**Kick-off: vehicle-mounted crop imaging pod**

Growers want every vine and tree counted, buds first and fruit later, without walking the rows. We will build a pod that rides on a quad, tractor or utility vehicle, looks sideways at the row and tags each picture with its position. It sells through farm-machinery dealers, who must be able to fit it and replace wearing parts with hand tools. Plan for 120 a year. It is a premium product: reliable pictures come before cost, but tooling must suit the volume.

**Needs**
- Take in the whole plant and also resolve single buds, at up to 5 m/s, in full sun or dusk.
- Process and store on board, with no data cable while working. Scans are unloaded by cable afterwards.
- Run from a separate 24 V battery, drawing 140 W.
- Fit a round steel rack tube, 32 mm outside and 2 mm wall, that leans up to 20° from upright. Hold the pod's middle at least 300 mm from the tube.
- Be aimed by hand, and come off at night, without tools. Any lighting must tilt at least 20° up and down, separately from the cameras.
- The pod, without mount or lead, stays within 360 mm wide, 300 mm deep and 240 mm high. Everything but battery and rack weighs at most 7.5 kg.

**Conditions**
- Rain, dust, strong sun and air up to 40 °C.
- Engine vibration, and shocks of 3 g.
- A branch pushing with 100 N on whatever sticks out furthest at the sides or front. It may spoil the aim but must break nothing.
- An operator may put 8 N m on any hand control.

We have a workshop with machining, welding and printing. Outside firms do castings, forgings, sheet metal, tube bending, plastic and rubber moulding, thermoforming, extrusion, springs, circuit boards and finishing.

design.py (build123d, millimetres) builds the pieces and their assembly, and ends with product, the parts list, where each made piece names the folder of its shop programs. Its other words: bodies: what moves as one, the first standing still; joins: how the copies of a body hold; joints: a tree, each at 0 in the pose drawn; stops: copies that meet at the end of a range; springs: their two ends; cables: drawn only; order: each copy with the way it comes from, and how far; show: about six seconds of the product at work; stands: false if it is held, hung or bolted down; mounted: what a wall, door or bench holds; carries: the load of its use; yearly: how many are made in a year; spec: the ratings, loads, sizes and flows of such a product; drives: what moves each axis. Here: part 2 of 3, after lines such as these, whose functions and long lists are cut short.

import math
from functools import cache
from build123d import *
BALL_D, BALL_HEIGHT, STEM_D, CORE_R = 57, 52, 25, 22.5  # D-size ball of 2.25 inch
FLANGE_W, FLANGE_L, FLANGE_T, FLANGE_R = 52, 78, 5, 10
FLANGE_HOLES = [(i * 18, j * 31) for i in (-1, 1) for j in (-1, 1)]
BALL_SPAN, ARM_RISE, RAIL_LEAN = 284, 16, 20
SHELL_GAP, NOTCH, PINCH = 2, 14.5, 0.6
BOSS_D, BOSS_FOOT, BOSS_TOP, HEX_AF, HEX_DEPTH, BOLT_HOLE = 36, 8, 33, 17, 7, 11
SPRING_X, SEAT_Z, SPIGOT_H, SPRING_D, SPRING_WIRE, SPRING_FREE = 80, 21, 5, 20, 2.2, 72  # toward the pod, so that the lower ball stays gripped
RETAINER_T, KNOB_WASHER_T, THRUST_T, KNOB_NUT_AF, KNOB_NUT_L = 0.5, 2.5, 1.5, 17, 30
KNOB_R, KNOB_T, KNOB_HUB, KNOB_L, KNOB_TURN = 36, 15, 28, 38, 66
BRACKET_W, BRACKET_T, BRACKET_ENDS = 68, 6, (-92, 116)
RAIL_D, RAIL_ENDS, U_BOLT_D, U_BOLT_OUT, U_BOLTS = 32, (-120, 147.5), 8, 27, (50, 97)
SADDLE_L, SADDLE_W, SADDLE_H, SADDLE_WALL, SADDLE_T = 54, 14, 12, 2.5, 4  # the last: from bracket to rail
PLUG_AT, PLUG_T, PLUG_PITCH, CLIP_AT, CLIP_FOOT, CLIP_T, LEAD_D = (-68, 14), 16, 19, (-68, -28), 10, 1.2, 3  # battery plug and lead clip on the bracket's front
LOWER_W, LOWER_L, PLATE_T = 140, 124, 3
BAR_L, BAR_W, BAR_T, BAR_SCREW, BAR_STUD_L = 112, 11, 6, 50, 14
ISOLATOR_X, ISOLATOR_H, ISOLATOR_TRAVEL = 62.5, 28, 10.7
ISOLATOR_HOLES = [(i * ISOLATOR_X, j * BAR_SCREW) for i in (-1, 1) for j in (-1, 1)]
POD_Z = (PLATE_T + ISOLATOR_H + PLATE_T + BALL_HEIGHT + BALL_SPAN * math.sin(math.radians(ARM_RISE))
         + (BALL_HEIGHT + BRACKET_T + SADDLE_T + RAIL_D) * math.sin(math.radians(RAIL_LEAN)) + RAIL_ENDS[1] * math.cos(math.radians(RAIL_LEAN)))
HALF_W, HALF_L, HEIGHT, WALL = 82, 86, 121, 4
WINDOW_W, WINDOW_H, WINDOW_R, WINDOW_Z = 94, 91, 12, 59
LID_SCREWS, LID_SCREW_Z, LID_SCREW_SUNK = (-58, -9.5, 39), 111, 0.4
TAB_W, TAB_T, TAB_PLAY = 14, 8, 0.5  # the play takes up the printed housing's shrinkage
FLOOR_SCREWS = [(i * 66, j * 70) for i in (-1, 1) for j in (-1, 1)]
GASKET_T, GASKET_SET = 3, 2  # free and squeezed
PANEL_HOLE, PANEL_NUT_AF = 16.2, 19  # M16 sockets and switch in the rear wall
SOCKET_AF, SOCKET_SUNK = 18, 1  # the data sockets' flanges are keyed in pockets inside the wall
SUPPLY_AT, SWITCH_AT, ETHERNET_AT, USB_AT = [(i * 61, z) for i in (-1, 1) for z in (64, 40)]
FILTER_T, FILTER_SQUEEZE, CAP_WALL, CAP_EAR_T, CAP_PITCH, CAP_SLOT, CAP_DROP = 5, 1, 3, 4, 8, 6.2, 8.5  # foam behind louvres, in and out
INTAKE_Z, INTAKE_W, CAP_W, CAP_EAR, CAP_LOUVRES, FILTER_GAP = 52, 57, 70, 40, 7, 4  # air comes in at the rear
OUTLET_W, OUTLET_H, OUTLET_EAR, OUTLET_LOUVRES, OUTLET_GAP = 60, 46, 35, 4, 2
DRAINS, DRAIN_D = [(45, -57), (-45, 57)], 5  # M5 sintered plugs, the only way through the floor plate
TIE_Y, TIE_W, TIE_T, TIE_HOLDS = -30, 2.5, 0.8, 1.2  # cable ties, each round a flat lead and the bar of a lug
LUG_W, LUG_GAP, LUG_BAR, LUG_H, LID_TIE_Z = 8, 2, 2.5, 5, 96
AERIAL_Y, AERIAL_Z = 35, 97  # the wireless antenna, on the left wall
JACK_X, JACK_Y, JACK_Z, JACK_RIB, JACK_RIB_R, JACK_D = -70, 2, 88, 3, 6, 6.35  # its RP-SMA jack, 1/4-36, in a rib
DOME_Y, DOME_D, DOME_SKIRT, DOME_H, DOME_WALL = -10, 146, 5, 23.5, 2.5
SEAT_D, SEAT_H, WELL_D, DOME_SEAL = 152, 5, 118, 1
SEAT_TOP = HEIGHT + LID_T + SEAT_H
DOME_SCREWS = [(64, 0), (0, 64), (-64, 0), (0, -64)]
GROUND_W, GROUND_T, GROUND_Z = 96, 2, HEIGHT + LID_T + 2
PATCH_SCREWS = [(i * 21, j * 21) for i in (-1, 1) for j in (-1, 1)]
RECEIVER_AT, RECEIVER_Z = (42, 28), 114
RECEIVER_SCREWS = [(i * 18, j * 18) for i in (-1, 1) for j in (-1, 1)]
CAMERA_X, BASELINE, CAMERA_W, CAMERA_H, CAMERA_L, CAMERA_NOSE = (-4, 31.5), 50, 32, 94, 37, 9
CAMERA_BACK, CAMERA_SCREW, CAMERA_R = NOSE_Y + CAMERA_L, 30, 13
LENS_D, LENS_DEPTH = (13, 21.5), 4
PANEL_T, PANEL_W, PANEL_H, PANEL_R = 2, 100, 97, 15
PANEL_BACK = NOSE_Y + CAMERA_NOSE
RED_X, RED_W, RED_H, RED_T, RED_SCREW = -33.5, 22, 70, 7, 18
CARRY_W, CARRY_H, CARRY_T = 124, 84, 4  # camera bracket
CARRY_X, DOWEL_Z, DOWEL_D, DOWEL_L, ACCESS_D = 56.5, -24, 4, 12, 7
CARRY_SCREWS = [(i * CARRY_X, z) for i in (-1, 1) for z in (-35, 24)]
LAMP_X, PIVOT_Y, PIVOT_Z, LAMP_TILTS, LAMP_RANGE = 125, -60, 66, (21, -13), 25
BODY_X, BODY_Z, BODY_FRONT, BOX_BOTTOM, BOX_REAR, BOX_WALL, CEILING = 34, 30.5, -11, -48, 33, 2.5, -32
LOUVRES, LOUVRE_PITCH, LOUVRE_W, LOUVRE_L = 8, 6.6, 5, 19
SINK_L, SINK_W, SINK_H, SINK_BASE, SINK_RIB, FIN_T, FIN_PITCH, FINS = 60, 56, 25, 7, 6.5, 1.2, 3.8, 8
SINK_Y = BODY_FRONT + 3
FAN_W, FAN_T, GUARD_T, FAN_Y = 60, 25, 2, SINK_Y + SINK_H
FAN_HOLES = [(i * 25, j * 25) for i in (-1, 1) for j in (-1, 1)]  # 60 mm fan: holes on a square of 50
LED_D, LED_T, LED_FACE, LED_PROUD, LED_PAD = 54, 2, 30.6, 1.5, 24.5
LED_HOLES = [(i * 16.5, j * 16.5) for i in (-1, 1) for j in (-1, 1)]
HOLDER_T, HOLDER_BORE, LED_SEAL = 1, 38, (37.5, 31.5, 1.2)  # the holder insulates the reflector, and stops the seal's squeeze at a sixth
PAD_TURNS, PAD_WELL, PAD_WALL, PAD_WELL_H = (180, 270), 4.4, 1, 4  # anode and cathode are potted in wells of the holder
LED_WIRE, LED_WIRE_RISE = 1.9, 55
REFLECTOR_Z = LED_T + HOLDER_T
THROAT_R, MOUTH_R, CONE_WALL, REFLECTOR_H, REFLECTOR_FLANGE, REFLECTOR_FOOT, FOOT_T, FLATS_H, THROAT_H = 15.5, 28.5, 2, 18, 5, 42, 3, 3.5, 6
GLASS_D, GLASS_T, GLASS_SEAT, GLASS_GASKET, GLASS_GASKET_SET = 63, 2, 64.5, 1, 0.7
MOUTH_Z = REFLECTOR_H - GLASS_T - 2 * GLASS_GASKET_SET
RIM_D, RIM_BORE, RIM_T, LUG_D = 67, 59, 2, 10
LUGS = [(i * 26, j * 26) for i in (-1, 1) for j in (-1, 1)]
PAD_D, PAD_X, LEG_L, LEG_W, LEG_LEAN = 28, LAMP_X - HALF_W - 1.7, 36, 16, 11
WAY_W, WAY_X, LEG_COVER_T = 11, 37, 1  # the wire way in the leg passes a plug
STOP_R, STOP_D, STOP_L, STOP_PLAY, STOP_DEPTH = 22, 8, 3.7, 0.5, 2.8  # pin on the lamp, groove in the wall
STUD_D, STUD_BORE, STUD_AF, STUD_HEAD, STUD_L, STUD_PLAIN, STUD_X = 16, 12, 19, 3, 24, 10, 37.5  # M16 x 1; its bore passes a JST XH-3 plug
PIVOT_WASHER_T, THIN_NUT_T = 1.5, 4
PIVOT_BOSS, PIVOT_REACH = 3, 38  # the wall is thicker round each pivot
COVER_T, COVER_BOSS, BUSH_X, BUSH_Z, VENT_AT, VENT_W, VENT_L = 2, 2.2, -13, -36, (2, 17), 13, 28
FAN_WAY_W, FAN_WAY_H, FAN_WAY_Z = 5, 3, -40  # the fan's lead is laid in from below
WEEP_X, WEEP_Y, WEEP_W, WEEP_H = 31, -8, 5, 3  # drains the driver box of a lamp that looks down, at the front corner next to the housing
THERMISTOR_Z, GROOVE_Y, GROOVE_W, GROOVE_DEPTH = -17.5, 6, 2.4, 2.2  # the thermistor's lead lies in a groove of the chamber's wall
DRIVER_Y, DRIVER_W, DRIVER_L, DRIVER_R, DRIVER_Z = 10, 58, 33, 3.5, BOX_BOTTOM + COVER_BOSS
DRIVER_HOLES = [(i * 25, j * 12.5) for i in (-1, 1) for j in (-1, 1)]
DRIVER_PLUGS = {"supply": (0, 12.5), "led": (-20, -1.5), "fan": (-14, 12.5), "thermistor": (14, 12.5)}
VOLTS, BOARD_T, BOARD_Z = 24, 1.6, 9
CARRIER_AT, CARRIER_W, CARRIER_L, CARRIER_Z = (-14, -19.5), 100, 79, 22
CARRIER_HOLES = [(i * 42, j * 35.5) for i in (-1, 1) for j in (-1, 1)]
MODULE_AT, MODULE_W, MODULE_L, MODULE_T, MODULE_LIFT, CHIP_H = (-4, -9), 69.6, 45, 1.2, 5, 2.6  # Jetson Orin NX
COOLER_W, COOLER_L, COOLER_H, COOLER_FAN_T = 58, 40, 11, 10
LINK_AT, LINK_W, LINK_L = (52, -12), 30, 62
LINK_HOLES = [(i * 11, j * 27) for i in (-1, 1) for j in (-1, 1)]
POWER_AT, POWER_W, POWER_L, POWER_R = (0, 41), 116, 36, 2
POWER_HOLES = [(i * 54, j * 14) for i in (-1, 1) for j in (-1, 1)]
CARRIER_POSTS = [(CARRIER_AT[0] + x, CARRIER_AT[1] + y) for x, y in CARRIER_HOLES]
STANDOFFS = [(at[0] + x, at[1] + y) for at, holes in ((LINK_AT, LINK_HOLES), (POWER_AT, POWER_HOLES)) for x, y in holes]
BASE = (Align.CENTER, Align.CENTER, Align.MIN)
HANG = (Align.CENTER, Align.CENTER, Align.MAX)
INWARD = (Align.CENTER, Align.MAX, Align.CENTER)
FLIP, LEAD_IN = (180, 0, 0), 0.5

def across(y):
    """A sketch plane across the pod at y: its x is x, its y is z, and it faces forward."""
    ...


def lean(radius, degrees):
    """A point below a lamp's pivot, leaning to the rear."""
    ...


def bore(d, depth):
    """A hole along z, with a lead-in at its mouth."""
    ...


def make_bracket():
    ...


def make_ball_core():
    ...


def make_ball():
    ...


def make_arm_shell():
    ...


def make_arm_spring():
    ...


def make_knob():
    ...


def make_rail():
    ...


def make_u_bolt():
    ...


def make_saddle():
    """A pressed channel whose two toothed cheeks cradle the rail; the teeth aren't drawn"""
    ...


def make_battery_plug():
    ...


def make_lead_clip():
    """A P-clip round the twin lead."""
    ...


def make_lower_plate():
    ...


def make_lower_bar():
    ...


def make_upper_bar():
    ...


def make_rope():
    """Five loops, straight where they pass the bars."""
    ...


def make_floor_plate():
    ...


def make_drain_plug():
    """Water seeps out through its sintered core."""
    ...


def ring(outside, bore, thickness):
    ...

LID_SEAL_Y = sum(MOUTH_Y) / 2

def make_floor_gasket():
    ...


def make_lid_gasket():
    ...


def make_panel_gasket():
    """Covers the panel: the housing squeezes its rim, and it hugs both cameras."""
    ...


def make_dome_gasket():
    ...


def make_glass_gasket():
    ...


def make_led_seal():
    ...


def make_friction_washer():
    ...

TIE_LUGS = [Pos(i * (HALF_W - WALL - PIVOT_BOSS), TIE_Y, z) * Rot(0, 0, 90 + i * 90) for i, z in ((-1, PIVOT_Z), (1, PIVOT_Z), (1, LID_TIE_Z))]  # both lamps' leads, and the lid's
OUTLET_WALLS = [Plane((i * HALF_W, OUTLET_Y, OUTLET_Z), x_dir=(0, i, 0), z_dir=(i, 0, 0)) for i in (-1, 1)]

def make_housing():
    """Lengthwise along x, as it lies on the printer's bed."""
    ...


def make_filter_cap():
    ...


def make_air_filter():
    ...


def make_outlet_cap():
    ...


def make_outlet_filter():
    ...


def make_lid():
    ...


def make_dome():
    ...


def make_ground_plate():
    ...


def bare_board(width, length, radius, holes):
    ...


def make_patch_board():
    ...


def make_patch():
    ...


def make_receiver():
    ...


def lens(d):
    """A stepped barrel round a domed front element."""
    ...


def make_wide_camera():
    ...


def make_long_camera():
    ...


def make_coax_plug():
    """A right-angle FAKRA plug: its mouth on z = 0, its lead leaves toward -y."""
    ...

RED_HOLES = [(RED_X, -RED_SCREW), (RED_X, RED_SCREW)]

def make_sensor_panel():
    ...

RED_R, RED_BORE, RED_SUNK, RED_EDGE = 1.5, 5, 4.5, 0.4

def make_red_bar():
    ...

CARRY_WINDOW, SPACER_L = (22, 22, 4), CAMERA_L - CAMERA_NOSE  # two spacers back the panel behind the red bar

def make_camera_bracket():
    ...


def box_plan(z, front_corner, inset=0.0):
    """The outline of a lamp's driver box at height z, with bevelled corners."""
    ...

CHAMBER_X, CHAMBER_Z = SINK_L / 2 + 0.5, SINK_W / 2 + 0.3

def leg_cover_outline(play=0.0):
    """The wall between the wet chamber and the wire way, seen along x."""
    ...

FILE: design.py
def lamp_body(s):
    """Shroud and driver box in one; s is the way along x to the housing."""
    chamber, way_in = CHAMBER_X, CHAMBER_X + LEG_COVER_T
    with BuildPart() as part:
        with BuildSketch(Plane.XY.offset(-BODY_Z)) as shroud:
            with Locations((0, (BODY_FRONT + FAN_Y) / 2)):
                Rectangle(2 * BODY_X, FAN_Y - BODY_FRONT)
            chamfer(shroud.vertices().group_by(Axis.Y)[0], 2)
        extrude(amount=2 * BODY_Z)
        fillet(part.edges().filter_by(Axis.Y).group_by(Axis.Z)[-1], 3.5)
        loft([box_plan(-BODY_Z, 2), box_plan(BOX_BOTTOM, 6)], ruled=True)
        with Locations((-s * BODY_X, BODY_FRONT + 3.5, -BODY_Z)):
            Box(2, 3, 13, align=BASE)
        # pivot pad with its wire leg and stop pin
        with BuildSketch(Plane.YZ.offset(s * chamber)):
            Circle(PAD_D / 2)
            SlotCenterPoint(lean(LEG_L / 2, LEG_LEAN), (0, 0), LEG_W)
        extrude(amount=s * (PAD_X - chamber))
        with Locations((s * PAD_X, *lean(STOP_R, LEG_LEAN))):
            Cylinder(STOP_D / 2, STOP_L, rotation=(0, s * 90, 0), align=BASE)
        # chamber for the heat sink, LED window and louvres
        with Locations((0, SINK_Y + SINK_H / 2, 0)):
            Box(2 * chamber, SINK_H, 2 * CHAMBER_Z, mode=Mode.SUBTRACT)
            with Locations([(-s * BODY_X, 0.5, (k - (LOUVRES - 1) / 2) * LOUVRE_PITCH) for k in range(LOUVRES)]):
                Box(2 * (BODY_X - chamber), LOUVRE_L, LOUVRE_W, mode=Mode.SUBTRACT)
        with Locations([(-s * BODY_X, BODY_FRONT + 4.3, j * 10) for j in (-1, 1)]):
            Cylinder(1, 3, rotation=(0, 90, 0), mode=Mode.SUBTRACT)  # pinholes in the louvres' front bar
        with BuildSketch(across(FAN_Y)):
            Rectangle(2 * (chamber + LEAD_IN), 2 * (CHAMBER_Z + LEAD_IN))
        extrude(amount=LEAD_IN, taper=45, mode=Mode.SUBTRACT)
        with BuildSketch(across(SINK_Y)):
            Circle(LED_D / 2 + 0.5)
            with Locations(FAN_HOLES):
                Circle(3.4 / 2)
        extrude(amount=SINK_Y - BODY_FRONT, mode=Mode.SUBTRACT)
        # driver room, posts and wire ways
        loft([box_plan(CEILING, 2.5, BOX_WALL), box_plan(BOX_BOTTOM, 6, BOX_WALL)], ruled=True, mode=Mode.SUBTRACT)
        with Locations([(x, DRIVER_Y + y, DRIVER_Z + BOARD_T) for x, y in DRIVER_HOLES]):
            Cylinder(3.6, CEILING - DRIVER_Z - BOARD_T, align=BASE)
            add(bore(4, 6), mode=Mode.SUBTRACT)  # inserts M3
        with BuildSketch(Plane.YZ.offset(s * chamber)):
            RegularPolygon(STUD_AF / 2 + 0.25, 6, major_radius=False, rotation=30)
        extrude(amount=s * (STUD_X - chamber), mode=Mode.SUBTRACT)
        with BuildSketch(Plane.YZ.offset(s * way_in)):
            SlotCenterPoint(lean(LEG_L / 2, LEG_LEAN), (0, 0), WAY_W)
        extrude(amount=s * (WAY_X - way_in), mode=Mode.SUBTRACT)
        with Locations((s * way_in, lean(LEG_L, LEG_LEAN)[0], CEILING)):
            Box(6, WAY_W, 8, align=HANG, mode=Mode.SUBTRACT)
        extrude(Plane.YZ.offset(s * way_in) * leg_cover_outline(), 7, dir=(-s, 0, 0), mode=Mode.SUBTRACT)
        with Locations((s * (chamber + GROOVE_DEPTH / 2), FAN_Y, THERMISTOR_Z)):
            Box(GROOVE_DEPTH, FAN_Y - GROOVE_Y, GROOVE_W, align=INWARD, mode=Mode.SUBTRACT)  # from the wire way, under the leg cover, out at the rear
        Cylinder(STUD_D / 2 + 0.2, PAD_X, rotation=(0, s * 90, 0), align=BASE, mode=Mode.SUBTRACT)
        with Locations((BUSH_X, BODY_FRONT, BUSH_Z)):
            Box(16, 2 * BOX_WALL, 6, mode=Mode.SUBTRACT)
        with Locations((DRIVER_PLUGS["fan"][0], BOX_REAR, BOX_BOTTOM)):
            Box(FAN_WAY_W, 2 * BOX_WALL + 2, FAN_WAY_Z + FAN_WAY_H / 2 - BOX_BOTTOM, align=BASE, mode=Mode.SUBTRACT)
        with Locations((s * WEEP_X, WEEP_Y, BOX_BOTTOM)):
            Box(WEEP_W, 2 * BOX_WALL + 2, WEEP_H, rotation=(0, 0, s * 45), align=BASE, mode=Mode.SUBTRACT)
    return part.part


def make_left_lamp_body():
    return lamp_body(1)


def make_right_lamp_body():
    return lamp_body(-1)


def make_leg_cover():
    """Bonded in all round, over the leads."""
    with BuildPart() as part:
        extrude(leg_cover_outline(0.2), LEG_COVER_T / 2, both=True)
    return part.part


def make_lamp_cover():
    screws = [(x, DRIVER_Y + y) for x, y in DRIVER_HOLES]
    with BuildPart() as part:
        extrude(box_plan(0, 6), -COVER_T)
        chamfer(part.edges().group_by(Axis.Z)[0], 0.8)
        with Locations((-18, 19, -COVER_T)):
            Cone(11.5, 12.5, 2.5, align=HANG)
        with Locations(screws):
            Cylinder(3.6, COVER_BOSS, align=BASE)
            Cylinder(3.4 / 2, 2 * COVER_BOSS, mode=Mode.SUBTRACT)
        with Locations([(x, y, -COVER_T) for x, y in screws]):
            Cone(3.4, 1.5, 1.9, align=BASE, mode=Mode.SUBTRACT)  # ISO 10642 M3
            Cylinder(3.5, 3, align=HANG, mode=Mode.SUBTRACT)
        with Locations(VENT_AT):
            Box(VENT_W - 4, VENT_L - 4, COVER_T, align=HANG, mode=Mode.SUBTRACT)
        with Locations((DRIVER_PLUGS["fan"][0], BOX_REAR - BOX_WALL / 2)):
            Box(FAN_WAY_W - 0.6, BOX_WALL, FAN_WAY_Z - FAN_WAY_H / 2 - BOX_BOTTOM, align=BASE)  # closes the fan lead's slot
    return part.part


def make_lamp_vent():
    """A ribbed grille in the bottom of the driver box; z points out of it."""
    with BuildPart() as part:
        Box(VENT_W, VENT_L, 2, align=BASE)
        Box(VENT_W - 4.5, VENT_L - 4.5, COVER_T, align=HANG)
        with GridLocations(0, 3, 1, 7):
            Box(VENT_W - 7, 1.4, 2 * COVER_T, mode=Mode.SUBTRACT)
            with Locations((0, 0, 1)):
                Box(VENT_W, 1.4, 1, align=BASE, mode=Mode.SUBTRACT)
    return part.part


def make_wire_bush():
    with BuildPart() as part:
        with BuildSketch() as face:
            with Locations((0, -1)):
                Rectangle(22, 13)
            fillet(face.vertices().group_by(Axis.Y)[0], 6.5)
            fillet(face.vertices().group_by(Axis.Y)[-1], 1)
        extrude(amount=1.5)
        Box(15.5, 5.5, BOX_WALL, align=HANG)
        with BuildSketch(Plane.XY.offset(1.5)):
            RectangleRounded(13.5, 5.5, 2.5)
        extrude(amount=-0.6, mode=Mode.SUBTRACT)
        with Locations((-4, 0), (4, 0)):
            Cylinder(1.4, 2 * BOX_WALL, mode=Mode.SUBTRACT)
    return part.part


def sink_section():
    """The extruded profile, as points across and up."""
    points = [(-SINK_W / 2, 0), (SINK_W / 2, 0), (SINK_W / 2, SINK_H), (SINK_W / 2 - SINK_RIB, SINK_H), (SINK_W / 2 - SINK_RIB, SINK_BASE)]
    for k in range(FINS):
        y = ((FINS - 1) / 2 - k) * FIN_PITCH
        points += [(y + FIN_T / 2, SINK_BASE), (y + FIN_T / 2, SINK_H), (y - FIN_T / 2, SINK_H), (y - FIN_T / 2, SINK_BASE)]
    return points + [(SINK_RIB - SINK_W / 2, SINK_BASE), (SINK_RIB - SINK_W / 2, SINK_H), (-SINK_W / 2, SINK_H)]


def make_heat_sink():
    with BuildPart() as part:
        with BuildSketch(Plane.YZ):
            Polygon(*sink_section(), align=None)
        extrude(amount=SINK_L / 2, both=True)
        with Locations(FAN_HOLES):
            Cylinder(3.4 / 2, SINK_H, align=BASE, mode=Mode.SUBTRACT)
        with Locations(LED_HOLES):
            Cylinder(2.9 / 2, SINK_BASE, align=BASE, mode=Mode.SUBTRACT)
    return part.part


def make_led():
    with BuildPart() as part:
        Cylinder(LED_D / 2, LED_T, align=BASE)
        with Locations(LED_HOLES):
            Cylinder(2.9 / 2, LED_T, align=BASE, mode=Mode.SUBTRACT)
    return part.part


def make_led_face():
    with BuildPart() as part:
        Cylinder(LED_FACE / 2, LED_PROUD, align=BASE)
    return part.part


def pad_well(wall=0.0):
    """The room round a pad of the LED, which lies on +x."""
    with BuildSketch() as well:
        SlotCenterPoint((LED_D / 2, 0), (LED_PAD, 0), PAD_WELL + 2 * wall)
        Circle(LED_D / 2, mode=Mode.INTERSECT)
    return well.sketch


def make_led_holder():
    """Lies between the LED's tracks and the reflector's foot, and walls each pad off from it."""
    with BuildPart() as part:
        with BuildSketch():
            Circle(LED_D / 2)
            Circle(HOLDER_BORE / 2, mode=Mode.SUBTRACT)
            with Locations(LED_HOLES):
                Circle(2.9 / 2, mode=Mode.SUBTRACT)
        extrude(amount=HOLDER_T)
        for turn in PAD_TURNS:
            extrude(pad_well(PAD_WALL).rotate(Axis.Z, turn), PAD_WELL_H)
            extrude(pad_well().rotate(Axis.Z, turn), PAD_WELL_H, mode=Mode.SUBTRACT)
    return part.part


def make_pad_potting():
    """Fills a well round the soldered end of a wire."""
    with BuildPart() as part:
        extrude(pad_well(), PAD_WELL_H)
        with Locations((LED_PAD, 0)):
            Cylinder(LED_WIRE / 2 + 0.05, 4 * PAD_WELL_H, rotation=(0, 90 - LED_WIRE_RISE, 0), mode=Mode.SUBTRACT)
    return part.part


def lugged_disc():
    """The outline that the reflector's mouth and the rim share."""
    with BuildSketch() as outline:
        Circle(RIM_D / 2)
        with Locations(LUGS):
            Circle(LUG_D / 2)
        fillet(outline.vertices().filter_by(lambda v: abs(math.hypot(v.X, v.Y) - RIM_D / 2) < 0.01 and min(abs(v.X), abs(v.Y)) > 1), 3.2)
    return outline.sketch


def cone_radius(z):
    """The reflecting face at z above the underside of the reflector's foot."""
    return THROAT_R + (MOUTH_R - THROAT_R) * (z - LED_PROUD) / (MOUTH_Z - LED_PROUD)


def make_reflector():
    neck = REFLECTOR_H - REFLECTOR_FLANGE
    with BuildPart() as part:
        Cylinder(LED_D / 2, FOOT_T, align=BASE)
        Cylinder(cone_radius(THROAT_H) + CONE_WALL, THROAT_H, align=BASE)
        with BuildSketch():
            Circle(RIM_D / 2)
            Rectangle(REFLECTOR_FOOT, REFLECTOR_FOOT, mode=Mode.SUBTRACT)
        extrude(amount=FLATS_H, mode=Mode.SUBTRACT)  # flats clear the holder's wells
        with Locations((0, 0, THROAT_H)):
            Cone(cone_radius(THROAT_H) + CONE_WALL, cone_radius(neck) + CONE_WALL, neck - THROAT_H, align=BASE)
        extrude(lugged_disc().moved(Pos(0, 0, neck)), REFLECTOR_FLANGE)
        with BuildSketch(Plane.XZ):
            Polygon((0, 0), (THROAT_R, 0), (THROAT_R, LED_PROUD), (MOUTH_R, MOUTH_Z), (GLASS_SEAT / 2, MOUTH_Z), (GLASS_SEAT / 2, REFLECTOR_H), (0, REFLECTOR_H), align=None)
        revolve(axis=Axis.Z, mode=Mode.SUBTRACT)
        with Locations(LED_HOLES):
            Cylinder(2.5 / 2, FOOT_T, align=BASE, mode=Mode.SUBTRACT)  # M2.5
        with Locations([(x, y, neck) for x, y in LUGS]):
            Cylinder(2.5 / 2, REFLECTOR_FLANGE, align=BASE, mode=Mode.SUBTRACT)  # M2.5
    return part.part


def make_glass():
    with BuildPart() as part:
        Cylinder(GLASS_D / 2, GLASS_T, align=BASE)
    return part.part


def make_rim():
    with BuildPart() as part:
        extrude(lugged_disc(), RIM_T)
        Cylinder(RIM_BORE / 2, RIM_T, align=BASE, mode=Mode.SUBTRACT)
        with Locations(LUGS):
            Cylinder(2.9 / 2, RIM_T, align=BASE, mode=Mode.SUBTRACT)
    return part.part


def make_fan_frame():
    with BuildPart() as part:
        with BuildSketch(Plane.XY, Plane.XY.offset(FAN_T - 3.5)):
            RectangleRounded(FAN_W, FAN_W, 4)
        extrude(amount=3.5)
        Cylinder(FAN_W / 2 - 0.2, FAN_T, align=BASE)
        with Locations(FAN_HOLES):
            Cylinder(3.2, FAN_T, align=BASE)
            Cylinder(3.3 / 2, FAN_T, align=BASE, mode=Mode.SUBTRACT)
        Cylinder(FAN_W / 2 - 1.5, FAN_T, align=BASE, mode=Mode.SUBTRACT)
        Box(FAN_W - 2, 3, 2, align=BASE)
        Box(3, FAN_W - 2, 2, align=BASE)
        Cylinder(13, 3, align=BASE)
        Cylinder(4, 18, align=BASE)
    return part.part


def make_fan_rotor():
    with BuildPart() as part:
        with PolarLocations(20, 7):
            with Locations((0, 0, 13)):
                Box(18, 1, 19, rotation=(-38, 0, 0))
        Cylinder(FAN_W / 2 - 2.3, FAN_T, align=BASE, mode=Mode.INTERSECT)
        with Locations((0, 0, 3.5)):
            Cylinder(13, 19.5, align=BASE)
        Cylinder(4.05, 18.05, align=BASE, mode=Mode.SUBTRACT)
    return part.part


def make_fan_guard():
    with BuildPart() as part:
        with BuildSketch(mode=Mode.PRIVATE) as slots:
            Circle(28)
            Circle(22, mode=Mode.SUBTRACT)
            Circle(20)
            Circle(14, mode=Mode.SUBTRACT)
            Rectangle(FAN_W, 3, mode=Mode.SUBTRACT)
            Rectangle(3, FAN_W, mode=Mode.SUBTRACT)
            fillet(slots.vertices(), 1)
        with BuildSketch(mode=Mode.PRIVATE) as plate:
            RectangleRounded(FAN_W, FAN_W, 4)
            with Locations(FAN_HOLES):
                Circle(3.4 / 2, mode=Mode.SUBTRACT)
        extrude(plate.sketch, GUARD_T)
        extrude(slots.sketch, GUARD_T, mode=Mode.SUBTRACT)
    return part.part


def make_pivot_stud():
    """A hollow bolt M16 x 1 that carries a lamp and takes its lead, plugs and all."""
    with BuildPart() as part:
        with BuildSketch():
            RegularPolygon(STUD_AF / 2, 6, major_radius=False)
        extrude(amount=-STUD_HEAD)
        Cylinder(STUD_D / 2, STUD_L, align=BASE)
        chamfer(part.edges().sort_by(Axis.Z)[-1], 0.7)
        Cylinder(STUD_BORE / 2, 2 * STUD_L, mode=Mode.SUBTRACT)
    return part.part


def make_stud_grommet():
    """A rubber bung that is opened at its slit, laid round three wires and pressed into the stud; the slit isn't drawn"""
    with BuildPart() as part:
        Cylinder(STUD_D / 2 - 0.5, 1, align=BASE)
        Cylinder(STUD_BORE / 2 + 0.15, 8, align=HANG)
        with BuildSketch():
            SlotOverall(4.2, 1.4)
        extrude(amount=8, both=True, mode=Mode.SUBTRACT)
    return part.part


def make_lamp_driver():
    return bare_board(DRIVER_W, DRIVER_L, DRIVER_R, DRIVER_HOLES)


def make_thermistor():
    with BuildPart() as part:
        Box(8, 3.5, 2, align=BASE)
    return part.part


# ---------------------------------------------------------------- computer and supply
def make_power_board():
    return bare_board(POWER_W, POWER_L, POWER_R, POWER_HOLES)


MODULE_Z = BOARD_T + MODULE_LIFT
MODULE_SCREWS = [(MODULE_AT[0] + i * 32, MODULE_AT[1] - 19) for i in (-1, 1)]
COOLER_LEGS = [(i * 20, j * 15) for i in (-1, 1) for j in (-1, 1)]
CARRIER_PLUGS = {"supply": (-10, 33), "serial": (42, -22), "ribbon": (43, 0), "fan": (-45, -9)}
RJ45_X, RJ45_Z, RJ45_NOSE = 10, 7, (11.7, 14, 8)  # both face the rear; the plugs' noses: wide, long, high
USB_X, USB_Z, USB_NOSE = 27, 1.7, (8.3, 6.5, 2.5)
DRIVE_AT, RADIO_AT = (0, -14), (-20, 16)  # cards under the carrier
CARD_SCREWS = [(DRIVE_AT[0] + 40, DRIVE_AT[1]), (RADIO_AT[0] + 15, RADIO_AT[1])]
CARD_DROP, CARD_T = 2.5, 0.8


def make_carrier():
    with BuildPart() as part:
        add(bare_board(CARRIER_W, CARRIER_L, 2, CARRIER_HOLES))
        with Locations((0, 0, BOARD_T)):
            with Locations((MODULE_AT[0], MODULE_AT[1] + MODULE_L / 2)):
                Box(MODULE_W + 4, 7, MODULE_LIFT + 2.7, align=BASE)  # SO-DIMM socket, 260 pins
            with Locations((*MODULE_AT, MODULE_LIFT)):
                Box(MODULE_W, MODULE_L, MODULE_T, align=BASE, mode=Mode.SUBTRACT)
            with Locations(MODULE_SCREWS):
                Cylinder(2.5, MODULE_LIFT, align=BASE)
                Cylinder(2.5 / 2, MODULE_LIFT, align=BASE, mode=Mode.SUBTRACT)  # M2.5
            for x, z, width, length, nose in ((RJ45_X, RJ45_Z, 16, 21, RJ45_NOSE), (USB_X, USB_Z, 9.4, 7.5, USB_NOSE)):
                with Locations((x, CARRIER_L / 2, z)):
                    Box(width, length, 2 * z, align=INWARD)
                    Box(*nose, align=INWARD, mode=Mode.SUBTRACT)
            with Locations(CARRIER_PLUGS["supply"], CARRIER_PLUGS["serial"]):
                Box(7, 10, 8, align=BASE)
            with Locations(CARRIER_PLUGS["ribbon"]):
                Box(5, 18, 4, align=BASE)
            with Locations(CARRIER_PLUGS["fan"]):
                Box(4, 8, 5, align=BASE)
        for (x, y), length in ((DRIVE_AT, 80), (RADIO_AT, 30)):
            with Locations((x - length / 2, y)):
                Box(8, 23, 4.5, align=HANG)  # M.2 socket
                with Locations((2, 0, -CARD_DROP)):
                    Box(4, 22, CARD_T, align=HANG, mode=Mode.SUBTRACT)
        with Locations(CARD_SCREWS):
            Cylinder(2.5, CARD_DROP, align=HANG)
            Cylinder(2 / 2, 2 * CARD_DROP, mode=Mode.SUBTRACT)  # M2
    return part.part


def make_module():
    with BuildPart() as part:
        Box(MODULE_W, MODULE_L, MODULE_T, align=BASE)
        Box(24, 24, MODULE_T + CHIP_H, align=BASE)
        with Locations((-21, 0), (21, 0)):
            Box(12, 18, 2.4, align=BASE)
        with Locations(COOLER_LEGS, [(x - MODULE_AT[0], y - MODULE_AT[1]) for x, y in MODULE_SCREWS]):
            Cylinder(1.5, MODULE_T, align=BASE, mode=Mode.SUBTRACT)
    return part.part


def make_computer_cooler():
    """The module's own heat sink, from the chip up; a leaf spring under the module draws it down by four legs."""
    under = CHIP_H + MODULE_T
    with BuildPart() as part:
        Box(COOLER_W, COOLER_L, COOLER_H, align=BASE)
        with Locations((0, 0, 3)):
            with GridLocations(0, 3, 1, 13):
                Box(COOLER_W, 2, COOLER_H, align=BASE, mode=Mode.SUBTRACT)
        with Locations(COOLER_LEGS):
            Cylinder(1.25, under, align=HANG)
        with BuildSketch(Plane.XY.offset(-under)):
            for leg in COOLER_LEGS[:2]:
                SlotCenterPoint((0, 0), leg, 6)
        extrude(amount=-0.8)
    return part.part


def make_cooler_fan():
    with BuildPart() as part:
        with BuildSketch():
            RectangleRounded(COOLER_L, COOLER_L, 3)
            Circle(COOLER_L / 2 - 1, mode=Mode.SUBTRACT)
        extrude(amount=COOLER_FAN_T)
        Box(COOLER_L, 2, 1.5, align=BASE)
        Box(2, COOLER_L, 1.5, align=BASE)
        Cylinder(9, 1.5, align=BASE)
        Cylinder(3, 7, align=BASE)
    return part.part


def make_cooler_rotor():
    with BuildPart() as part:
        with PolarLocations(13.5, 7):
            with Locations((0, 0, 5.5)):
                Box(12, 0.8, 7, rotation=(-45, 0, 0))
        Cylinder(COOLER_L / 2 - 1.7, COOLER_FAN_T, align=BASE, mode=Mode.INTERSECT)
        with Locations((0, 0, 2)):
            Cylinder(9, 7, align=BASE)
        Cylinder(3.05, 7.05, align=BASE, mode=Mode.SUBTRACT)
    return part.part


DATA_PLUG_L, DATA_PLUG_RISE = 12, 17


def data_plug(nose):
    """A plug whose lead leaves upward; its nose points along -y."""
    with BuildPart() as part:
        with Locations((0, DATA_PLUG_L / 2, DATA_PLUG_RISE)):
            Box(nose[0] + 3.5, DATA_PLUG_L, DATA_PLUG_RISE + nose[2] / 2 + 1.5, align=HANG)
        fillet(part.edges().filter_by(Axis.Z).group_by(Axis.Y)[-1], 2)
        Box(*nose, align=INWARD)
    return part.part


def card(length):
    """An M.2 card, 22 wide."""
    with BuildPart() as part:
        Box(length, 22, CARD_T, align=HANG)
        Box(length - 14, 18, 2.2, align=HANG)
        with Locations((length / 2, 0)):
            Cylinder(1.2, CARD_T, align=HANG, mode=Mode.SUBTRACT)
    return part.part


def make_drive():
    return card(80)


def make_radio():
    return card(30)


def make_radio_antenna():
    with BuildPart() as part:
        Box(45, 12, 1, align=BASE)
    return part.part


JACK_L, JACK_REAR, JACK_NUT_T, SMA_AF, SMA_PLUG_L, SMA_MATE = 11, 12, 1.6, 8, 16, 5  # RP-SMA


def make_antenna_jack():
    """A bulkhead jack on the antenna's lead; its flange bears on z = 0."""
    with BuildPart() as part:
        with BuildSketch():
            RegularPolygon(SMA_AF / 2, 6, major_radius=False)
        extrude(amount=-2)
        Cylinder(2, JACK_REAR, align=HANG)
        Cylinder(JACK_D / 2, JACK_L, align=BASE)
        chamfer(part.edges().sort_by(Axis.Z)[-1], LEAD_IN)
    return part.part

def make_antenna_plug():
    """A plug on the wireless card's pigtail; its mouth on z = 0."""
    with BuildPart() as part:
        with BuildSketch():
            RegularPolygon(SMA_AF / 2, 6, major_radius=False)
        extrude(amount=SMA_PLUG_L / 2)
        Cylinder(2, SMA_PLUG_L, align=BASE)
        Cylinder(JACK_D / 2, SMA_MATE, align=BASE, mode=Mode.SUBTRACT)
    return part.part


def make_cable_tie():
    """Drawn tight round a lug's bar and a lead, with its head on top; x points away from the wall."""
    inside = LUG_BAR + TIE_HOLDS
    with BuildPart() as part:
        with BuildSketch(Plane.XZ):
            with Locations((LUG_GAP + inside / 2, 0)):
                RectangleRounded(inside + 2 * TIE_T, LUG_H + 2 * TIE_T, TIE_T)
                Rectangle(inside, LUG_H, mode=Mode.SUBTRACT)
        extrude(amount=TIE_W / 2, both=True)
        with Locations((LUG_GAP + inside / 2, 0, LUG_H / 2 + TIE_T / 2)):
            Box(inside, TIE_W + 2, 3.5, align=BASE)
    return part.part


LINK_SOCKETS = [(-7, -16), (7, -16)]


def make_link_board():
    with BuildPart() as part:
        add(bare_board(LINK_W, LINK_L, 2, LINK_HOLES))
        with Locations((0, 0, BOARD_T)):
            with Locations(LINK_SOCKETS):
                Box(10, 10, 5, align=BASE)
                Cylinder(4.5, 12, align=BASE)  # FAKRA sockets
            with Locations((2, 11)):
                Box(9, 9, 1, align=BASE)
            with Locations((-11, 0)):
                Box(5, 18, 4, align=BASE)  # camera ribbon socket
            with Locations((0, 25)):
                Box(9, 5, 6, align=BASE)  # 12 V and strobe socket
    return part.part


# ---------------------------------------------------------------- standard parts
def screw(d, length, head, high, key, kind="cap"):
    with BuildPart() as part:
        with BuildSketch(Plane.XZ):
            top = {"cap": [(d / 2, 0), (head / 2, 0), (head / 2, 0.9 * high), (0.45 * head, high), (0, high)],
                   "button": [(d / 2, 0), (head / 2, 0), (head / 2, 0.15 * high), (0.42 * head, 0.6 * high), (0.22 * head + 0.5, high), (0, high)],
                   "sunk": [(d / 2, -high), (head / 2, 0), (0, 0)]}[kind]
            Polygon((0, -length), (0.39 * d, -length), (d / 2, 0.12 * d - length), *top, align=None)
        revolve(axis=Axis.Z)
        with BuildSketch(Plane.XY.offset(top[-1][1])):
            RegularPolygon(key / 2, 6, major_radius=False)
        extrude(amount=-0.55 * high, mode=Mode.SUBTRACT)
    return part.part


def nut(d, flats, high, crown=0.0, domed=False):
    with BuildPart() as part:
        with BuildSketch():
            RegularPolygon(flats / 2, 6, major_radius=False)
        extrude(amount=high)
        if crown:
            Cylinder(0.475 * flats, high + crown, align=BASE)
        if domed:
            with Locations((0, 0, high + crown + 0.2)):
                Sphere(0.475 * flats - 0.01)
        Cylinder(d / 2, high + crown, align=BASE, mode=Mode.SUBTRACT)
    return part.part


def make_clamp_bolt():
    with BuildPart() as part:
        with BuildSketch():
            RegularPolygon(8, 6, major_radius=False)
        extrude(amount=6.4)
        with Locations((0, 0, 6.4)):
            Cone(8 + 6.4 * math.sqrt(3), 8, 6.4, align=HANG, mode=Mode.INTERSECT)
        Cylinder(5, 90, align=HANG)
    return part.part


def make_fan_tapper():
    with BuildPart() as part:
        with BuildSketch(Plane.XZ):
            Polygon((0, -13), (0.4, -13), (2.1, -9.6), (2.1, 0), (4, 0), (4, 2), (2.6, 3.5), (0, 3.5), align=None)
        revolve(axis=Axis.Z)
        with Locations((0, 0, 3.5)):
            Box(4, 1, 2, align=HANG, mode=Mode.SUBTRACT)
            Box(1, 4, 2, align=HANG, mode=Mode.SUBTRACT)
    return part.part


def make_bar_stud():
    with BuildPart() as part:
        Cylinder(2, BAR_STUD_L, align=HANG)
        chamfer(part.edges().sort_by(Axis.Z)[0], 0.45)
        with BuildSketch():
            RegularPolygon(1, 6, major_radius=False)
        extrude(amount=-2.5, mode=Mode.SUBTRACT)
    return part.part


def make_dowel():
    with BuildPart() as part:
        Cylinder(DOWEL_D / 2, DOWEL_L, align=BASE)
        chamfer(part.edges().filter_by(GeomType.CIRCLE), 0.4)
    return part.part


def insert(d, length):
    with BuildPart() as part:
        Cylinder(d / 2 + 0.5, length, align=HANG)
        Cylinder(d / 2, length, align=HANG, mode=Mode.SUBTRACT)
    return part.part


def make_clinch_nut():
    with BuildPart() as part:
        Cylinder(7.9 / 2, 2, align=BASE)
        Cylinder(5.4 / 2, 0.9, align=HANG)
        Cylinder(4 / 2, 4, mode=Mode.SUBTRACT)
    return part.part


SOCKET_FLANGE, SOCKET_BARREL, SOCKET_REAR, SUPPLY_PLUG_L, SWITCH_REAR = 3, 9, 12, 38, 26
DATA_THREAD, DATA_REAR, SOCKET_CAP_L = 5.5, 16, 11  # from the wall's outside


def make_supply_socket():
    """A sealed round socket M16 with an M12 barrel; its JST VH plug passes hole and nut. The O-ring under its flange isn't drawn"""
    with BuildPart() as part:
        with BuildSketch():
            RegularPolygon(SOCKET_AF / 2, 6, major_radius=False)
        extrude(amount=SOCKET_FLANGE)
        Cylinder(8, SOCKET_REAR, align=HANG)
        chamfer(part.edges().sort_by(Axis.Z)[0], LEAD_IN)
        Cylinder(6, SOCKET_FLANGE + SOCKET_BARREL, align=BASE)
        chamfer(part.edges().sort_by(Axis.Z)[-1], LEAD_IN)
    return part.part


def make_data_socket():
    """A rear-mounted socket M16: flange, lead and plug stay inside, and nut and cap go on from outside. The O-ring on its flange isn't drawn"""
    with BuildPart() as part:
        with BuildSketch(Plane.XY.offset(SOCKET_SUNK - WALL)):
            RegularPolygon(SOCKET_AF / 2, 6, major_radius=False, rotation=30)
        extrude(amount=-SOCKET_FLANGE)
        Cylinder(8, DATA_REAR, align=HANG)
        Cylinder(8, DATA_THREAD, align=BASE)
        chamfer(part.edges().sort_by(Axis.Z)[-1], LEAD_IN)
        Cylinder(6, DATA_THREAD + SOCKET_BARREL - 1, align=BASE)
        chamfer(part.edges().sort_by(Axis.Z)[-1], LEAD_IN)
    return part.part


def make_socket_cap():
    with BuildPart() as part:
        Cylinder(7.5, SOCKET_CAP_L, align=BASE)
        chamfer(part.edges().sort_by(Axis.Z)[-1], LEAD_IN)
        Cylinder(6, SOCKET_BARREL, align=BASE, mode=Mode.SUBTRACT)
    return part.part


def make_supply_plug():
    with BuildPart() as part:
        with BuildSketch(Plane.XZ):
            Polygon((6, 0), (8, 0), (8, 11), (7, 12), (7, 26), (4.5, SUPPLY_PLUG_L), (0, SUPPLY_PLUG_L), (0, SOCKET_BARREL - 1), (6, SOCKET_BARREL - 1), align=None)
        revolve(axis=Axis.Z)
    return part.part


def make_switch():
    """A sealed push switch M16; the O-ring under its head isn't drawn"""
    with BuildPart() as part:
        Cone(9, 8, 1.5, align=BASE)
        Cylinder(6, 2.5, align=BASE)
        Cylinder(8, SWITCH_REAR - 10, align=HANG)
        Cylinder(6.5, SWITCH_REAR, align=HANG)
    return part.part


def make_blanking_plug():
    with BuildPart() as part:
        Cone(5, 4.5, 1.5, align=BASE)
        Cylinder(ACCESS_D / 2 + 0.15, WALL + 1, align=HANG)
        chamfer(part.edges().sort_by(Axis.Z)[0], 0.8)
    return part.part


# ---------------------------------------------------------------- places
FRONT, BACK, DOWN = Rot(90, 0, 0), Rot(-90, 0, 0), Rot(180, 0, 0)  # a piece's z looks forward, to the rear, down
OUTWARD = {i: Rot(0, i * 90, 0) for i in (-1, 1)}  # a piece's z looks along -x or +x
POD = Pos(0, 0, POD_Z)
STAGE = POD * Pos(0, 0, -PLATE_T - ISOLATOR_H)  # top of the lower plate
UPPER_FLANGE = STAGE * Pos(0, 0, -PLATE_T) * DOWN
UPPER_BALL = UPPER_FLANGE * Pos(0, 0, BALL_HEIGHT)
ARM = Pos(UPPER_BALL.position) * Rot(0, -ARM_RISE, 0) * Pos(-BALL_SPAN / 2, 0, 0)
MOUNT = Pos((ARM * Pos(-BALL_SPAN / 2, 0, 0)).position) * Rot(0, 90 - RAIL_LEAN, 0) * Pos(0, 0, -BALL_HEIGHT)  # face of the bracket
LOWER_FLANGE = MOUNT * Rot(0, 0, 90)
LOWER_BALL = LOWER_FLANGE * Pos(0, 0, BALL_HEIGHT)
RAIL = MOUNT * Pos(0, 0, -BRACKET_T - SADDLE_T - RAIL_D / 2)
PLUG, CLIP = MOUNT * Pos(*PLUG_AT), MOUNT * Pos(*CLIP_AT)
KNOB = ARM * BACK * Pos(0, 0, BOSS_TOP + KNOB_WASHER_T + THRUST_T) * Rot(0, 0, -KNOB_TURN)
ISOLATORS = [STAGE * Pos(i * ISOLATOR_X, 0, ISOLATOR_H / 2) for i in (-1, 1)]
LAMPS = [(POD * Pos(-s * LAMP_X, PIVOT_Y, PIVOT_Z) * Rot(-tilt, 0, 0), s) for s, tilt in zip((1, -1), LAMP_TILTS)]  # s: the way to the housing
LIGHTS = [lamp * Pos(0, SINK_Y, 0) * FRONT for lamp, s in LAMPS]
DRIVERS = [lamp * Pos(0, DRIVER_Y, DRIVER_Z) for lamp, s in LAMPS]
SINKS = [lamp * Pos(0, SINK_Y, 0) * BACK for lamp, s in LAMPS]
INTAKE = POD * Pos(0, HALF_L, INTAKE_Z) * BACK * Rot(0, 0, 180)
OUTLETS = [POD * wall.location for wall in OUTLET_WALLS]
CAP_EARS = [cap * Pos(i * ear, 0, 0) for cap, ear in ((INTAKE, CAP_EAR), *[(outlet, OUTLET_EAR) for outlet in OUTLETS]) for i in (-1, 1)]
FANS = [sink * Pos(0, 0, SINK_H) for sink in SINKS] + [INTAKE * Pos(0, 0, -WALL - FAN_T)]
CAMERAS = POD * Pos(0, CAMERA_BACK, WINDOW_Z) * FRONT
PANEL = POD * Pos(0, PANEL_BACK, WINDOW_Z) * FRONT
CARRIER = POD * Pos(*CARRIER_AT, CARRIER_Z)
COOLER = CARRIER * Pos(*MODULE_AT, MODULE_Z + MODULE_T + CHIP_H)
RJ45, USB = (CARRIER * Pos(x, CARRIER_L / 2, BOARD_T + z) for x, z in ((RJ45_X, RJ45_Z), (USB_X, USB_Z)))
LINK = POD * Pos(*LINK_AT, BOARD_Z)
POWER = POD * Pos(*POWER_AT, BOARD_Z)
ANTENNA = POD * Pos(0, DOME_Y, 0)
RECEIVER = POD * Pos(*RECEIVER_AT, RECEIVER_Z) * DOWN * Rot(0, 0, 180)
SUPPLY, SWITCH, ETHERNET, SERVICE = (POD * Pos(x, HALF_L, z) * BACK for x, z in (SUPPLY_AT, SWITCH_AT, ETHERNET_AT, USB_AT))
AERIAL = POD * Pos(WALL - HALF_W, AERIAL_Y, AERIAL_Z) * OUTWARD[1] * Rot(0, 0, 90)
JACK = POD * Pos(JACK_X, JACK_Y + JACK_RIB, JACK_Z) * FRONT

if __name__ == "__main__":
    core, ball, shell, u_bolt, rope = make_ball_core(), make_ball(), make_arm_shell(), make_u_bolt(), make_rope()
    lower_bar, upper_bar, sink, fan_frame, fan_rotor, guard = make_lower_bar(), make_upper_bar(), make_heat_sink(), make_fan_frame(), make_fan_rotor(), make_fan_guard()
    led, led_face, reflector, rim, stud = make_led(), make_led_face(), make_reflector(), make_rim(), make_pivot_stud()
    cover, vent, bush, driver, thermistor, friction = make_lamp_cover(), make_lamp_vent(), make_wire_bush(), make_lamp_driver(), make_thermistor(), make_friction_washer()
    coax_plug, clinch_nut, bung, leg_cover, glass, glass_gasket = make_coax_plug(), make_clinch_nut(), make_stud_grommet(), make_leg_cover(), make_glass(), make_glass_gasket()
    saddle, bar_stud, dowel, tapper, blanking_plug, data_socket = make_saddle(), make_bar_stud(), make_dowel(), make_fan_tapper(), make_blanking_plug(), make_data_socket()
    outlet_cap, outlet_filter, drain_plug, socket_cap, tie = make_outlet_cap(), make_outlet_filter(), make_drain_plug(), make_socket_cap(), make_cable_tie()
    led_holder, led_seal, potting = make_led_holder(), make_led_seal(), make_pad_potting()
    m2x4, m4x10, m5x18 = screw(2, 4, 3.8, 2, 1.5), screw(4, 10, 7, 4, 3), screw(5, 18, 8.5, 5, 4)
    m25x5, m25x6, m25x10, m25x14 = (screw(2.5, length, 4.5, 2.5, 2) for length in (5, 6, 10, 14))
    m3x6, m3x10, m3x14, m3x20, m3x60 = (screw(3, length, 5.5, 3, 2.5) for length in (6, 10, 14, 20, 60))
    m3x8, m5x14 = screw(3, 8, 5.7, 1.65, 2, "button"), screw(5, 14, 9.5, 2.75, 3, "button")
    sunk3, sunk4 = screw(3, 10, 6.72, 1.86, 2, "sunk"), screw(4, 12, 8.96, 2.48, 2.5, "sunk")
    nut3, nut4, nut5, nut8, nut16 = nut(3, 5.5, 2.4, 1.6), nut(4, 7, 3.2), nut(5, 8, 4, 2, True), nut(8, 13, 6.8, 2.4), nut(16, PANEL_NUT_AF, THIN_NUT_T)
    washer5, washer8, washer16, spacer = ring(10, 5.3, 1), ring(16, 8.4, 1.6), ring(22, 16.2, PIVOT_WASHER_T), nut(2.5, 5, SPACER_L)
    standoff, post = ring(4.2, 3, BOARD_Z + PLATE_T), ring(4.2, 3, CARRIER_Z + PLATE_T)
    insert3, insert4 = insert(3, 5), insert(4, 8)
    legs = [MOUNT * Pos(x, j * (RAIL_D + U_BOLT_D) / 2, 0) for x in U_BOLTS for j in (-1, 1)]
    flange_bolts = [flange * Pos(x, y, FLANGE_T) for flange in (LOWER_FLANGE, UPPER_FLANGE) for x, y in FLANGE_HOLES]
    lid_screws = [POD * Pos(i * HALF_W, y, LID_SCREW_Z) * OUTWARD[i] for i in (-1, 1) for y in LID_SCREWS]
    pivots = [lamp * OUTWARD[s] for lamp, s in LAMPS]
    pivot_inside = LAMP_X - HALF_W + WALL + PIVOT_BOSS

    assembly = Compound(children=[
        RAIL * Pos(RAIL_ENDS[0], 0, 0) * OUTWARD[1] * make_rail(),  # Vehicle rail-1
        MOUNT * Pos(0, 0, -BRACKET_T) * make_bracket(),  # Bracket-1
        *[RAIL * Pos(x, 0, 0) * u_bolt for x in U_BOLTS],  # U-bolt
        *[MOUNT * Pos(x, 0, -BRACKET_T) * saddle for x in U_BOLTS],  # Saddle
        *[leg * washer8 for leg in legs],  # U-bolt washer
        *[leg * Pos(0, 0, 1.6) * nut8 for leg in legs],  # U-bolt nut
        PLUG * make_battery_plug(),  # Battery plug-1
        *[PLUG * Pos(i * PLUG_PITCH / 2, 0, PLUG_T) * m3x20 for i in (-1, 1)],  # Plug screw
        CLIP * make_lead_clip(),  # Lead clip-1
        CLIP * Pos(CLIP_FOOT, 0, 2 * CLIP_T) * m3x8,  # Clip screw-1
        *[flange * core for flange in (LOWER_FLANGE, UPPER_FLANGE)],  # Ball core
        *[place * ball for place in (LOWER_BALL, UPPER_BALL)],  # Ball
        *[LOWER_FLANGE * Pos(x, y, -BRACKET_T) * DOWN * washer5 for x, y in FLANGE_HOLES],  # Bracket washer
        *[LOWER_FLANGE * Pos(x, y, -BRACKET_T - 1) * DOWN * m5x18 for x, y in FLANGE_HOLES],  # Bracket screw
        *[STAGE * Pos(x, y, 0) * m5x14 for x, y in FLANGE_HOLES],  # Flange screw
        *[bolt * ring(10, 5.3, 0.5) for bolt in flange_bolts],  # Flange washer
        *[bolt * Pos(0, 0, 0.5) * nut5 for bolt in flange_bolts],  # Dome nut
        *[ARM * side * shell for side in (FRONT, BACK)],  # Arm shell
        ARM * BACK * Pos(0, 0, -SHELL_GAP) * ring(16, 9.92, RETAINER_T),  # Bolt retainer-1
        ARM * BACK * Pos(SPRING_X, 0, -SEAT_Z) * make_arm_spring(),  # Arm spring-1
        ARM * FRONT * Pos(0, 0, BOSS_TOP - HEX_DEPTH) * make_clamp_bolt(),  # Clamp bolt-1
        ARM * BACK * Pos(0, 0, BOSS_TOP) * ring(30, 10.5, KNOB_WASHER_T),  # Knob washer-1
        ARM * BACK * Pos(0, 0, BOSS_TOP + KNOB_WASHER_T) * ring(20, 10.2, THRUST_T),  # Thrust washer-1
        KNOB * nut(10, KNOB_NUT_AF, KNOB_NUT_L),  # Knob nut-1
        KNOB * make_knob(),  # Knob-1
        STAGE * Pos(0, 0, -PLATE_T) * make_lower_plate(),  # Lower plate-1
        *[place * Pos(0, 0, (BAR_T - ISOLATOR_H) / 2) * lower_bar for place in ISOLATORS],  # Lower bar
        *[place * Pos(0, 0, (ISOLATOR_H - BAR_T) / 2) * upper_bar for place in ISOLATORS],  # Upper bar
        *[place * Rot(0, 0, turn) * rope for place in ISOLATORS for turn in (0, 180)],  # Rope
        *[STAGE * Pos(x, y, BAR_T - BAR_STUD_L) * DOWN * bar_stud for x, y in ISOLATOR_HOLES],  # Bar stud
        *[STAGE * Pos(x, y, -PLATE_T) * DOWN * nut4 for x, y in ISOLATOR_HOLES],  # Bar nut
        *[POD * Pos(x, y, -PLATE_T - BAR_T) * DOWN * sunk4 for x, y in ISOLATOR_HOLES],  # Bar screw
        POD * Pos(0, 0, -PLATE_T) * make_floor_plate(),  # Floor plate-1
        *[POD * Pos(x, y, -PLATE_T) * standoff for x, y in STANDOFFS],  # Standoff
        *[POD * Pos(x, y, -PLATE_T) * post for x, y in CARRIER_POSTS],  # Carrier standoff
        *[POD * Pos(x, y, 0) * clinch_nut for x, y in ISOLATOR_HOLES],  # Floor nut
        *[POD * Pos(x, y, -PLATE_T) * DOWN * drain_plug for x, y in DRAINS],  # Drain plug
        *[POD * Pos(x, y, z + BOARD_T) * m3x6 for posts, z in ((STANDOFFS, BOARD_Z), (CARRIER_POSTS, CARRIER_Z)) for x, y in posts],  # Board screw
        POWER * make_power_board(),  # Power board-1
        LINK * make_link_board(),  # Camera link board-1
        CARRIER * make_carrier(),  # Computer carrier-1
        CARRIER * Pos(*MODULE_AT, MODULE_Z) * make_module(),  # Computer module-1
        *[CARRIER * Pos(x, y, MODULE_Z + MODULE_T) * m25x5 for x, y in MODULE_SCREWS],  # Module screw
        COOLER * make_computer_cooler(),  # Computer cooler-1
        COOLER * Pos(0, 0, COOLER_H) * make_cooler_fan(),  # Cooler fan-1
        COOLER * Pos(0, 0, COOLER_H) * make_cooler_rotor(),  # Cooler rotor-1
        RJ45 * data_plug(RJ45_NOSE),  # Ethernet plug-1
        USB * data_plug(USB_NOSE),  # USB plug-1
        CARRIER * Pos(*DRIVE_AT, -CARD_DROP) * make_drive(),  # Solid-state drive-1
        CARRIER * Pos(*RADIO_AT, -CARD_DROP) * make_radio(),  # Wireless card-1
        *[CARRIER * Pos(x, y, -CARD_DROP - CARD_T) * DOWN * m2x4 for x, y in CARD_SCREWS],  # Card screw
        POD * make_floor_gasket(),  # Floor gasket-1
        POD * Rot(0, 0, -90) * make_housing(),  # Housing-1
        *[POD * Pos(x, y, 0) * DOWN * insert4 for x, y in FLOOR_SCREWS],  # Floor insert
        *[POD * Pos(x, y, -PLATE_T) * DOWN * m4x10 for x, y in FLOOR_SCREWS],  # Floor screw
        SUPPLY * make_supply_socket(),  # Supply socket-1
        SUPPLY * Pos(0, 0, SOCKET_FLANGE + 1) * make_supply_plug(),  # Supply plug-1
        ETHERNET * data_socket,  # Ethernet socket-1
        SERVICE * data_socket,  # USB socket-1
        *[place * nut16 for place in (SUPPLY * Pos(0, 0, -WALL) * DOWN, ETHERNET, SERVICE)],  # Socket nut
        *[place * Pos(0, 0, DATA_THREAD) * socket_cap for place in (ETHERNET, SERVICE)],  # Socket cap
        SWITCH * make_switch(),  # Main switch-1
        SWITCH * Pos(0, 0, -WALL) * DOWN * nut16,  # Switch nut-1
        *[POD * Pos(x, HALF_L, WINDOW_Z + z) * BACK * blanking_plug for x, z in CARRY_SCREWS],  # Blanking plug
        *[INTAKE * Pos(x, y, 0) * tapper for x, y in FAN_HOLES],  # Bay fan screw
        INTAKE * make_filter_cap(),  # Filter cap-1
        INTAKE * Pos(0, 0, FILTER_GAP) * make_air_filter(),  # Air filter-1
        *[place * outlet_cap for place in OUTLETS],  # Outlet cap
        *[place * Pos(0, 0, OUTLET_GAP) * outlet_filter for place in OUTLETS],  # Outlet filter
        *[ear * insert3 for ear in CAP_EARS],  # Cap insert
        *[ear * Pos(0, 0, CAP_EAR_T) * m3x10 for ear in CAP_EARS],  # Cap screw
        AERIAL * make_radio_antenna(),  # Wireless antenna-1
        JACK * make_antenna_jack(),  # Antenna jack-1
        JACK * Pos(0, 0, JACK_RIB) * nut(JACK_D, SMA_AF, JACK_NUT_T),  # Jack nut-1
        JACK * Pos(0, 0, JACK_L - SMA_MATE) * make_antenna_plug(),  # Antenna plug-1
        *[POD * lug * tie for lug in TIE_LUGS],  # Cable tie
        CAMERAS * Pos(CAMERA_X[0], 0, 0) * make_wide_camera(),  # Wide stereo camera-1
        CAMERAS * Pos(CAMERA_X[1], 0, 0) * make_long_camera(),  # Long stereo camera-1
        *[CAMERAS * Pos(CAMERA_X[0], j * BASELINE / 2, CAMERA_L - LENS_DEPTH) * lens(LENS_D[0]) for j in (-1, 1)],  # Wide lens
        *[CAMERAS * Pos(CAMERA_X[1], j * BASELINE / 2, CAMERA_L - LENS_DEPTH) * lens(LENS_D[1]) for j in (-1, 1)],  # Long lens
        CAMERAS * Pos(0, 0, -CARRY_T) * make_camera_bracket(),  # Camera bracket-1
        *[CAMERAS * Pos(x, j * CAMERA_SCREW, -CARRY_T) * DOWN * m4x10 for x in CAMERA_X for j in (-1, 1)],  # Camera screw
        *[CAMERAS * Pos(x, z, 0) * DOWN * insert4 for x, z in CARRY_SCREWS],  # Bracket insert
        *[CAMERAS * Pos(i * CARRY_X, DOWEL_Z, -CARRY_T) * dowel for i in (-1, 1)],  # Dowel
        *[CAMERAS * Pos(x, z, -CARRY_T) * DOWN * m4x10 for x, z in CARRY_SCREWS],  # Camera bracket screw
        *[CAMERAS * Pos(x, 0, -5) * DOWN * coax_plug for x in CAMERA_X],  # Coax plug
        *[LINK * Pos(x, y, BOARD_T + 5) * Rot(0, 0, 180) * coax_plug for x, y in LINK_SOCKETS],  # Coax plug
        PANEL * make_sensor_panel(),  # Sensor panel-1
        PANEL * Pos(0, 0, PANEL_T) * make_panel_gasket(),  # Panel gasket-1
        PANEL * Pos(RED_X, 0, PANEL_T) * make_red_bar(),  # Red bar-1
        *[CAMERAS * Pos(x, z, 0) * spacer for x, z in RED_HOLES],  # Panel spacer
        *[CAMERAS * Pos(x, z, -CARRY_T) * DOWN * m25x10 for x, z in RED_HOLES],  # Spacer screw
        *[PANEL * Pos(x, z, PANEL_T + RED_T - RED_SUNK) * m25x10 for x, z in RED_HOLES],  # Red bar screw
        POD * make_lid(),  # Lid-1
        POD * Pos(0, LID_SEAL_Y, HEIGHT + GASKET_SET - GASKET_T) * make_lid_gasket(),  # Lid gasket-1
        *[place * Pos(0, 0, -WALL - TAB_PLAY) * insert4 for place in lid_screws],  # Lid insert
        *[place * Pos(0, 0, -LID_SCREW_SUNK) * sunk4 for place in lid_screws],  # Lid screw
        ANTENNA * Pos(0, 0, GROUND_Z) * make_ground_plate(),  # Ground plate-1
        ANTENNA * Pos(0, 0, GROUND_Z + GROUND_T) * make_patch_board(),  # Antenna board-1
        ANTENNA * Pos(0, 0, GROUND_Z + GROUND_T + BOARD_T) * make_patch(),  # Antenna patch-1
        *[ANTENNA * Pos(x, y, GROUND_Z) * insert3 for x, y in PATCH_SCREWS],  # Antenna insert
        *[ANTENNA * Pos(x, y, GROUND_Z + GROUND_T + BOARD_T) * m3x8 for x, y in PATCH_SCREWS],  # Antenna screw
        ANTENNA * Pos(0, 0, SEAT_TOP + DOME_SEAL - GASKET_SET) * make_dome_gasket(),  # Dome gasket-1
        ANTENNA * Pos(0, 0, SEAT_TOP + DOME_SEAL) * make_dome(),  # Dome-1
        *[ANTENNA * Pos(x, y, SEAT_TOP) * DOWN * insert3 for x, y in DOME_SCREWS],  # Dome insert
        *[ANTENNA * Pos(x, y, HEIGHT) * DOWN * m3x14 for x, y in DOME_SCREWS],  # Dome screw
        RECEIVER * make_receiver(),  # Positioning receiver-1
        *[RECEIVER * Pos(x, y, 0) * insert3 for x, y in RECEIVER_SCREWS],  # Receiver insert
        *[RECEIVER * Pos(x, y, BOARD_T) * m3x6 for x, y in RECEIVER_SCREWS],  # Receiver screw
        LAMPS[0][0] * make_left_lamp_body(),  # Left lamp body-1
        LAMPS[1][0] * make_right_lamp_body(),  # Right lamp body-1
        *[pivot * Pos(0, 0, STUD_X) * stud for pivot in pivots],  # Pivot stud
        *[pivot * Pos(0, 0, STUD_X + STUD_L) * bung for pivot in pivots],  # Stud grommet
        *[lamp * Plane.YZ.offset(s * (CHAMBER_X + LEG_COVER_T / 2)).location * leg_cover for lamp, s in LAMPS],  # Leg cover
        *[pivot * Pos(0, 0, LAMP_X - HALF_W - 2) * friction for pivot in pivots],  # Friction washer
        *[pivot * Pos(0, 0, pivot_inside) * washer16 for pivot in pivots],  # Pivot washer
        *[pivot * Pos(0, 0, pivot_inside + PIVOT_WASHER_T) * nut16 for pivot in pivots],  # Pivot nut
        *[pivot * Pos(0, 0, pivot_inside + PIVOT_WASHER_T + THIN_NUT_T) * nut16 for pivot in pivots],  # Pivot locknut
        *[place * sink for place in SINKS],  # Heat sink
        *[place * fan_frame for place in FANS],  # Fan frame
        *[place * fan_rotor for place in FANS],  # Fan rotor
        *[place * Pos(0, 0, FAN_T) * guard for place in FANS[:2]],  # Fan guard
        *[place * Pos(x, y, FAN_T + GUARD_T) * m3x60 for place in FANS[:2] for x, y in FAN_HOLES],  # Fan screw
        *[light * Pos(x, z, SINK_Y - BODY_FRONT) * nut3 for light in LIGHTS for x, z in FAN_HOLES],  # Fan nut
        *[place * Pos(0, -THERMISTOR_Z, SINK_BASE) * thermistor for place in SINKS],  # Thermistor
        *[light * led for light in LIGHTS],  # LED base
        *[light * Pos(0, 0, LED_T) * led_face for light in LIGHTS],  # LED
        *[light * Pos(0, 0, LED_T) * led_holder for light in LIGHTS],  # LED holder
        *[light * Pos(0, 0, LED_T) * led_seal for light in LIGHTS],  # LED seal
        *[light * Pos(0, 0, LED_T) * Rot(0, 0, turn) * potting for light in LIGHTS for turn in PAD_TURNS],  # Pad potting
        *[light * Pos(0, 0, REFLECTOR_Z) * reflector for light in LIGHTS],  # Reflector
        *[place * Pos(x, y, SINK_BASE) * m25x14 for place in SINKS for x, y in LED_HOLES],  # LED screw
        *[light * Pos(0, 0, REFLECTOR_Z + z) * glass_gasket for light in LIGHTS for z in (MOUTH_Z, REFLECTOR_H - GLASS_GASKET)],  # Glass gasket
        *[light * Pos(0, 0, REFLECTOR_Z + MOUTH_Z + GLASS_GASKET_SET) * glass for light in LIGHTS],  # Front glass
        *[light * Pos(0, 0, REFLECTOR_Z + REFLECTOR_H) * rim for light in LIGHTS],  # Rim
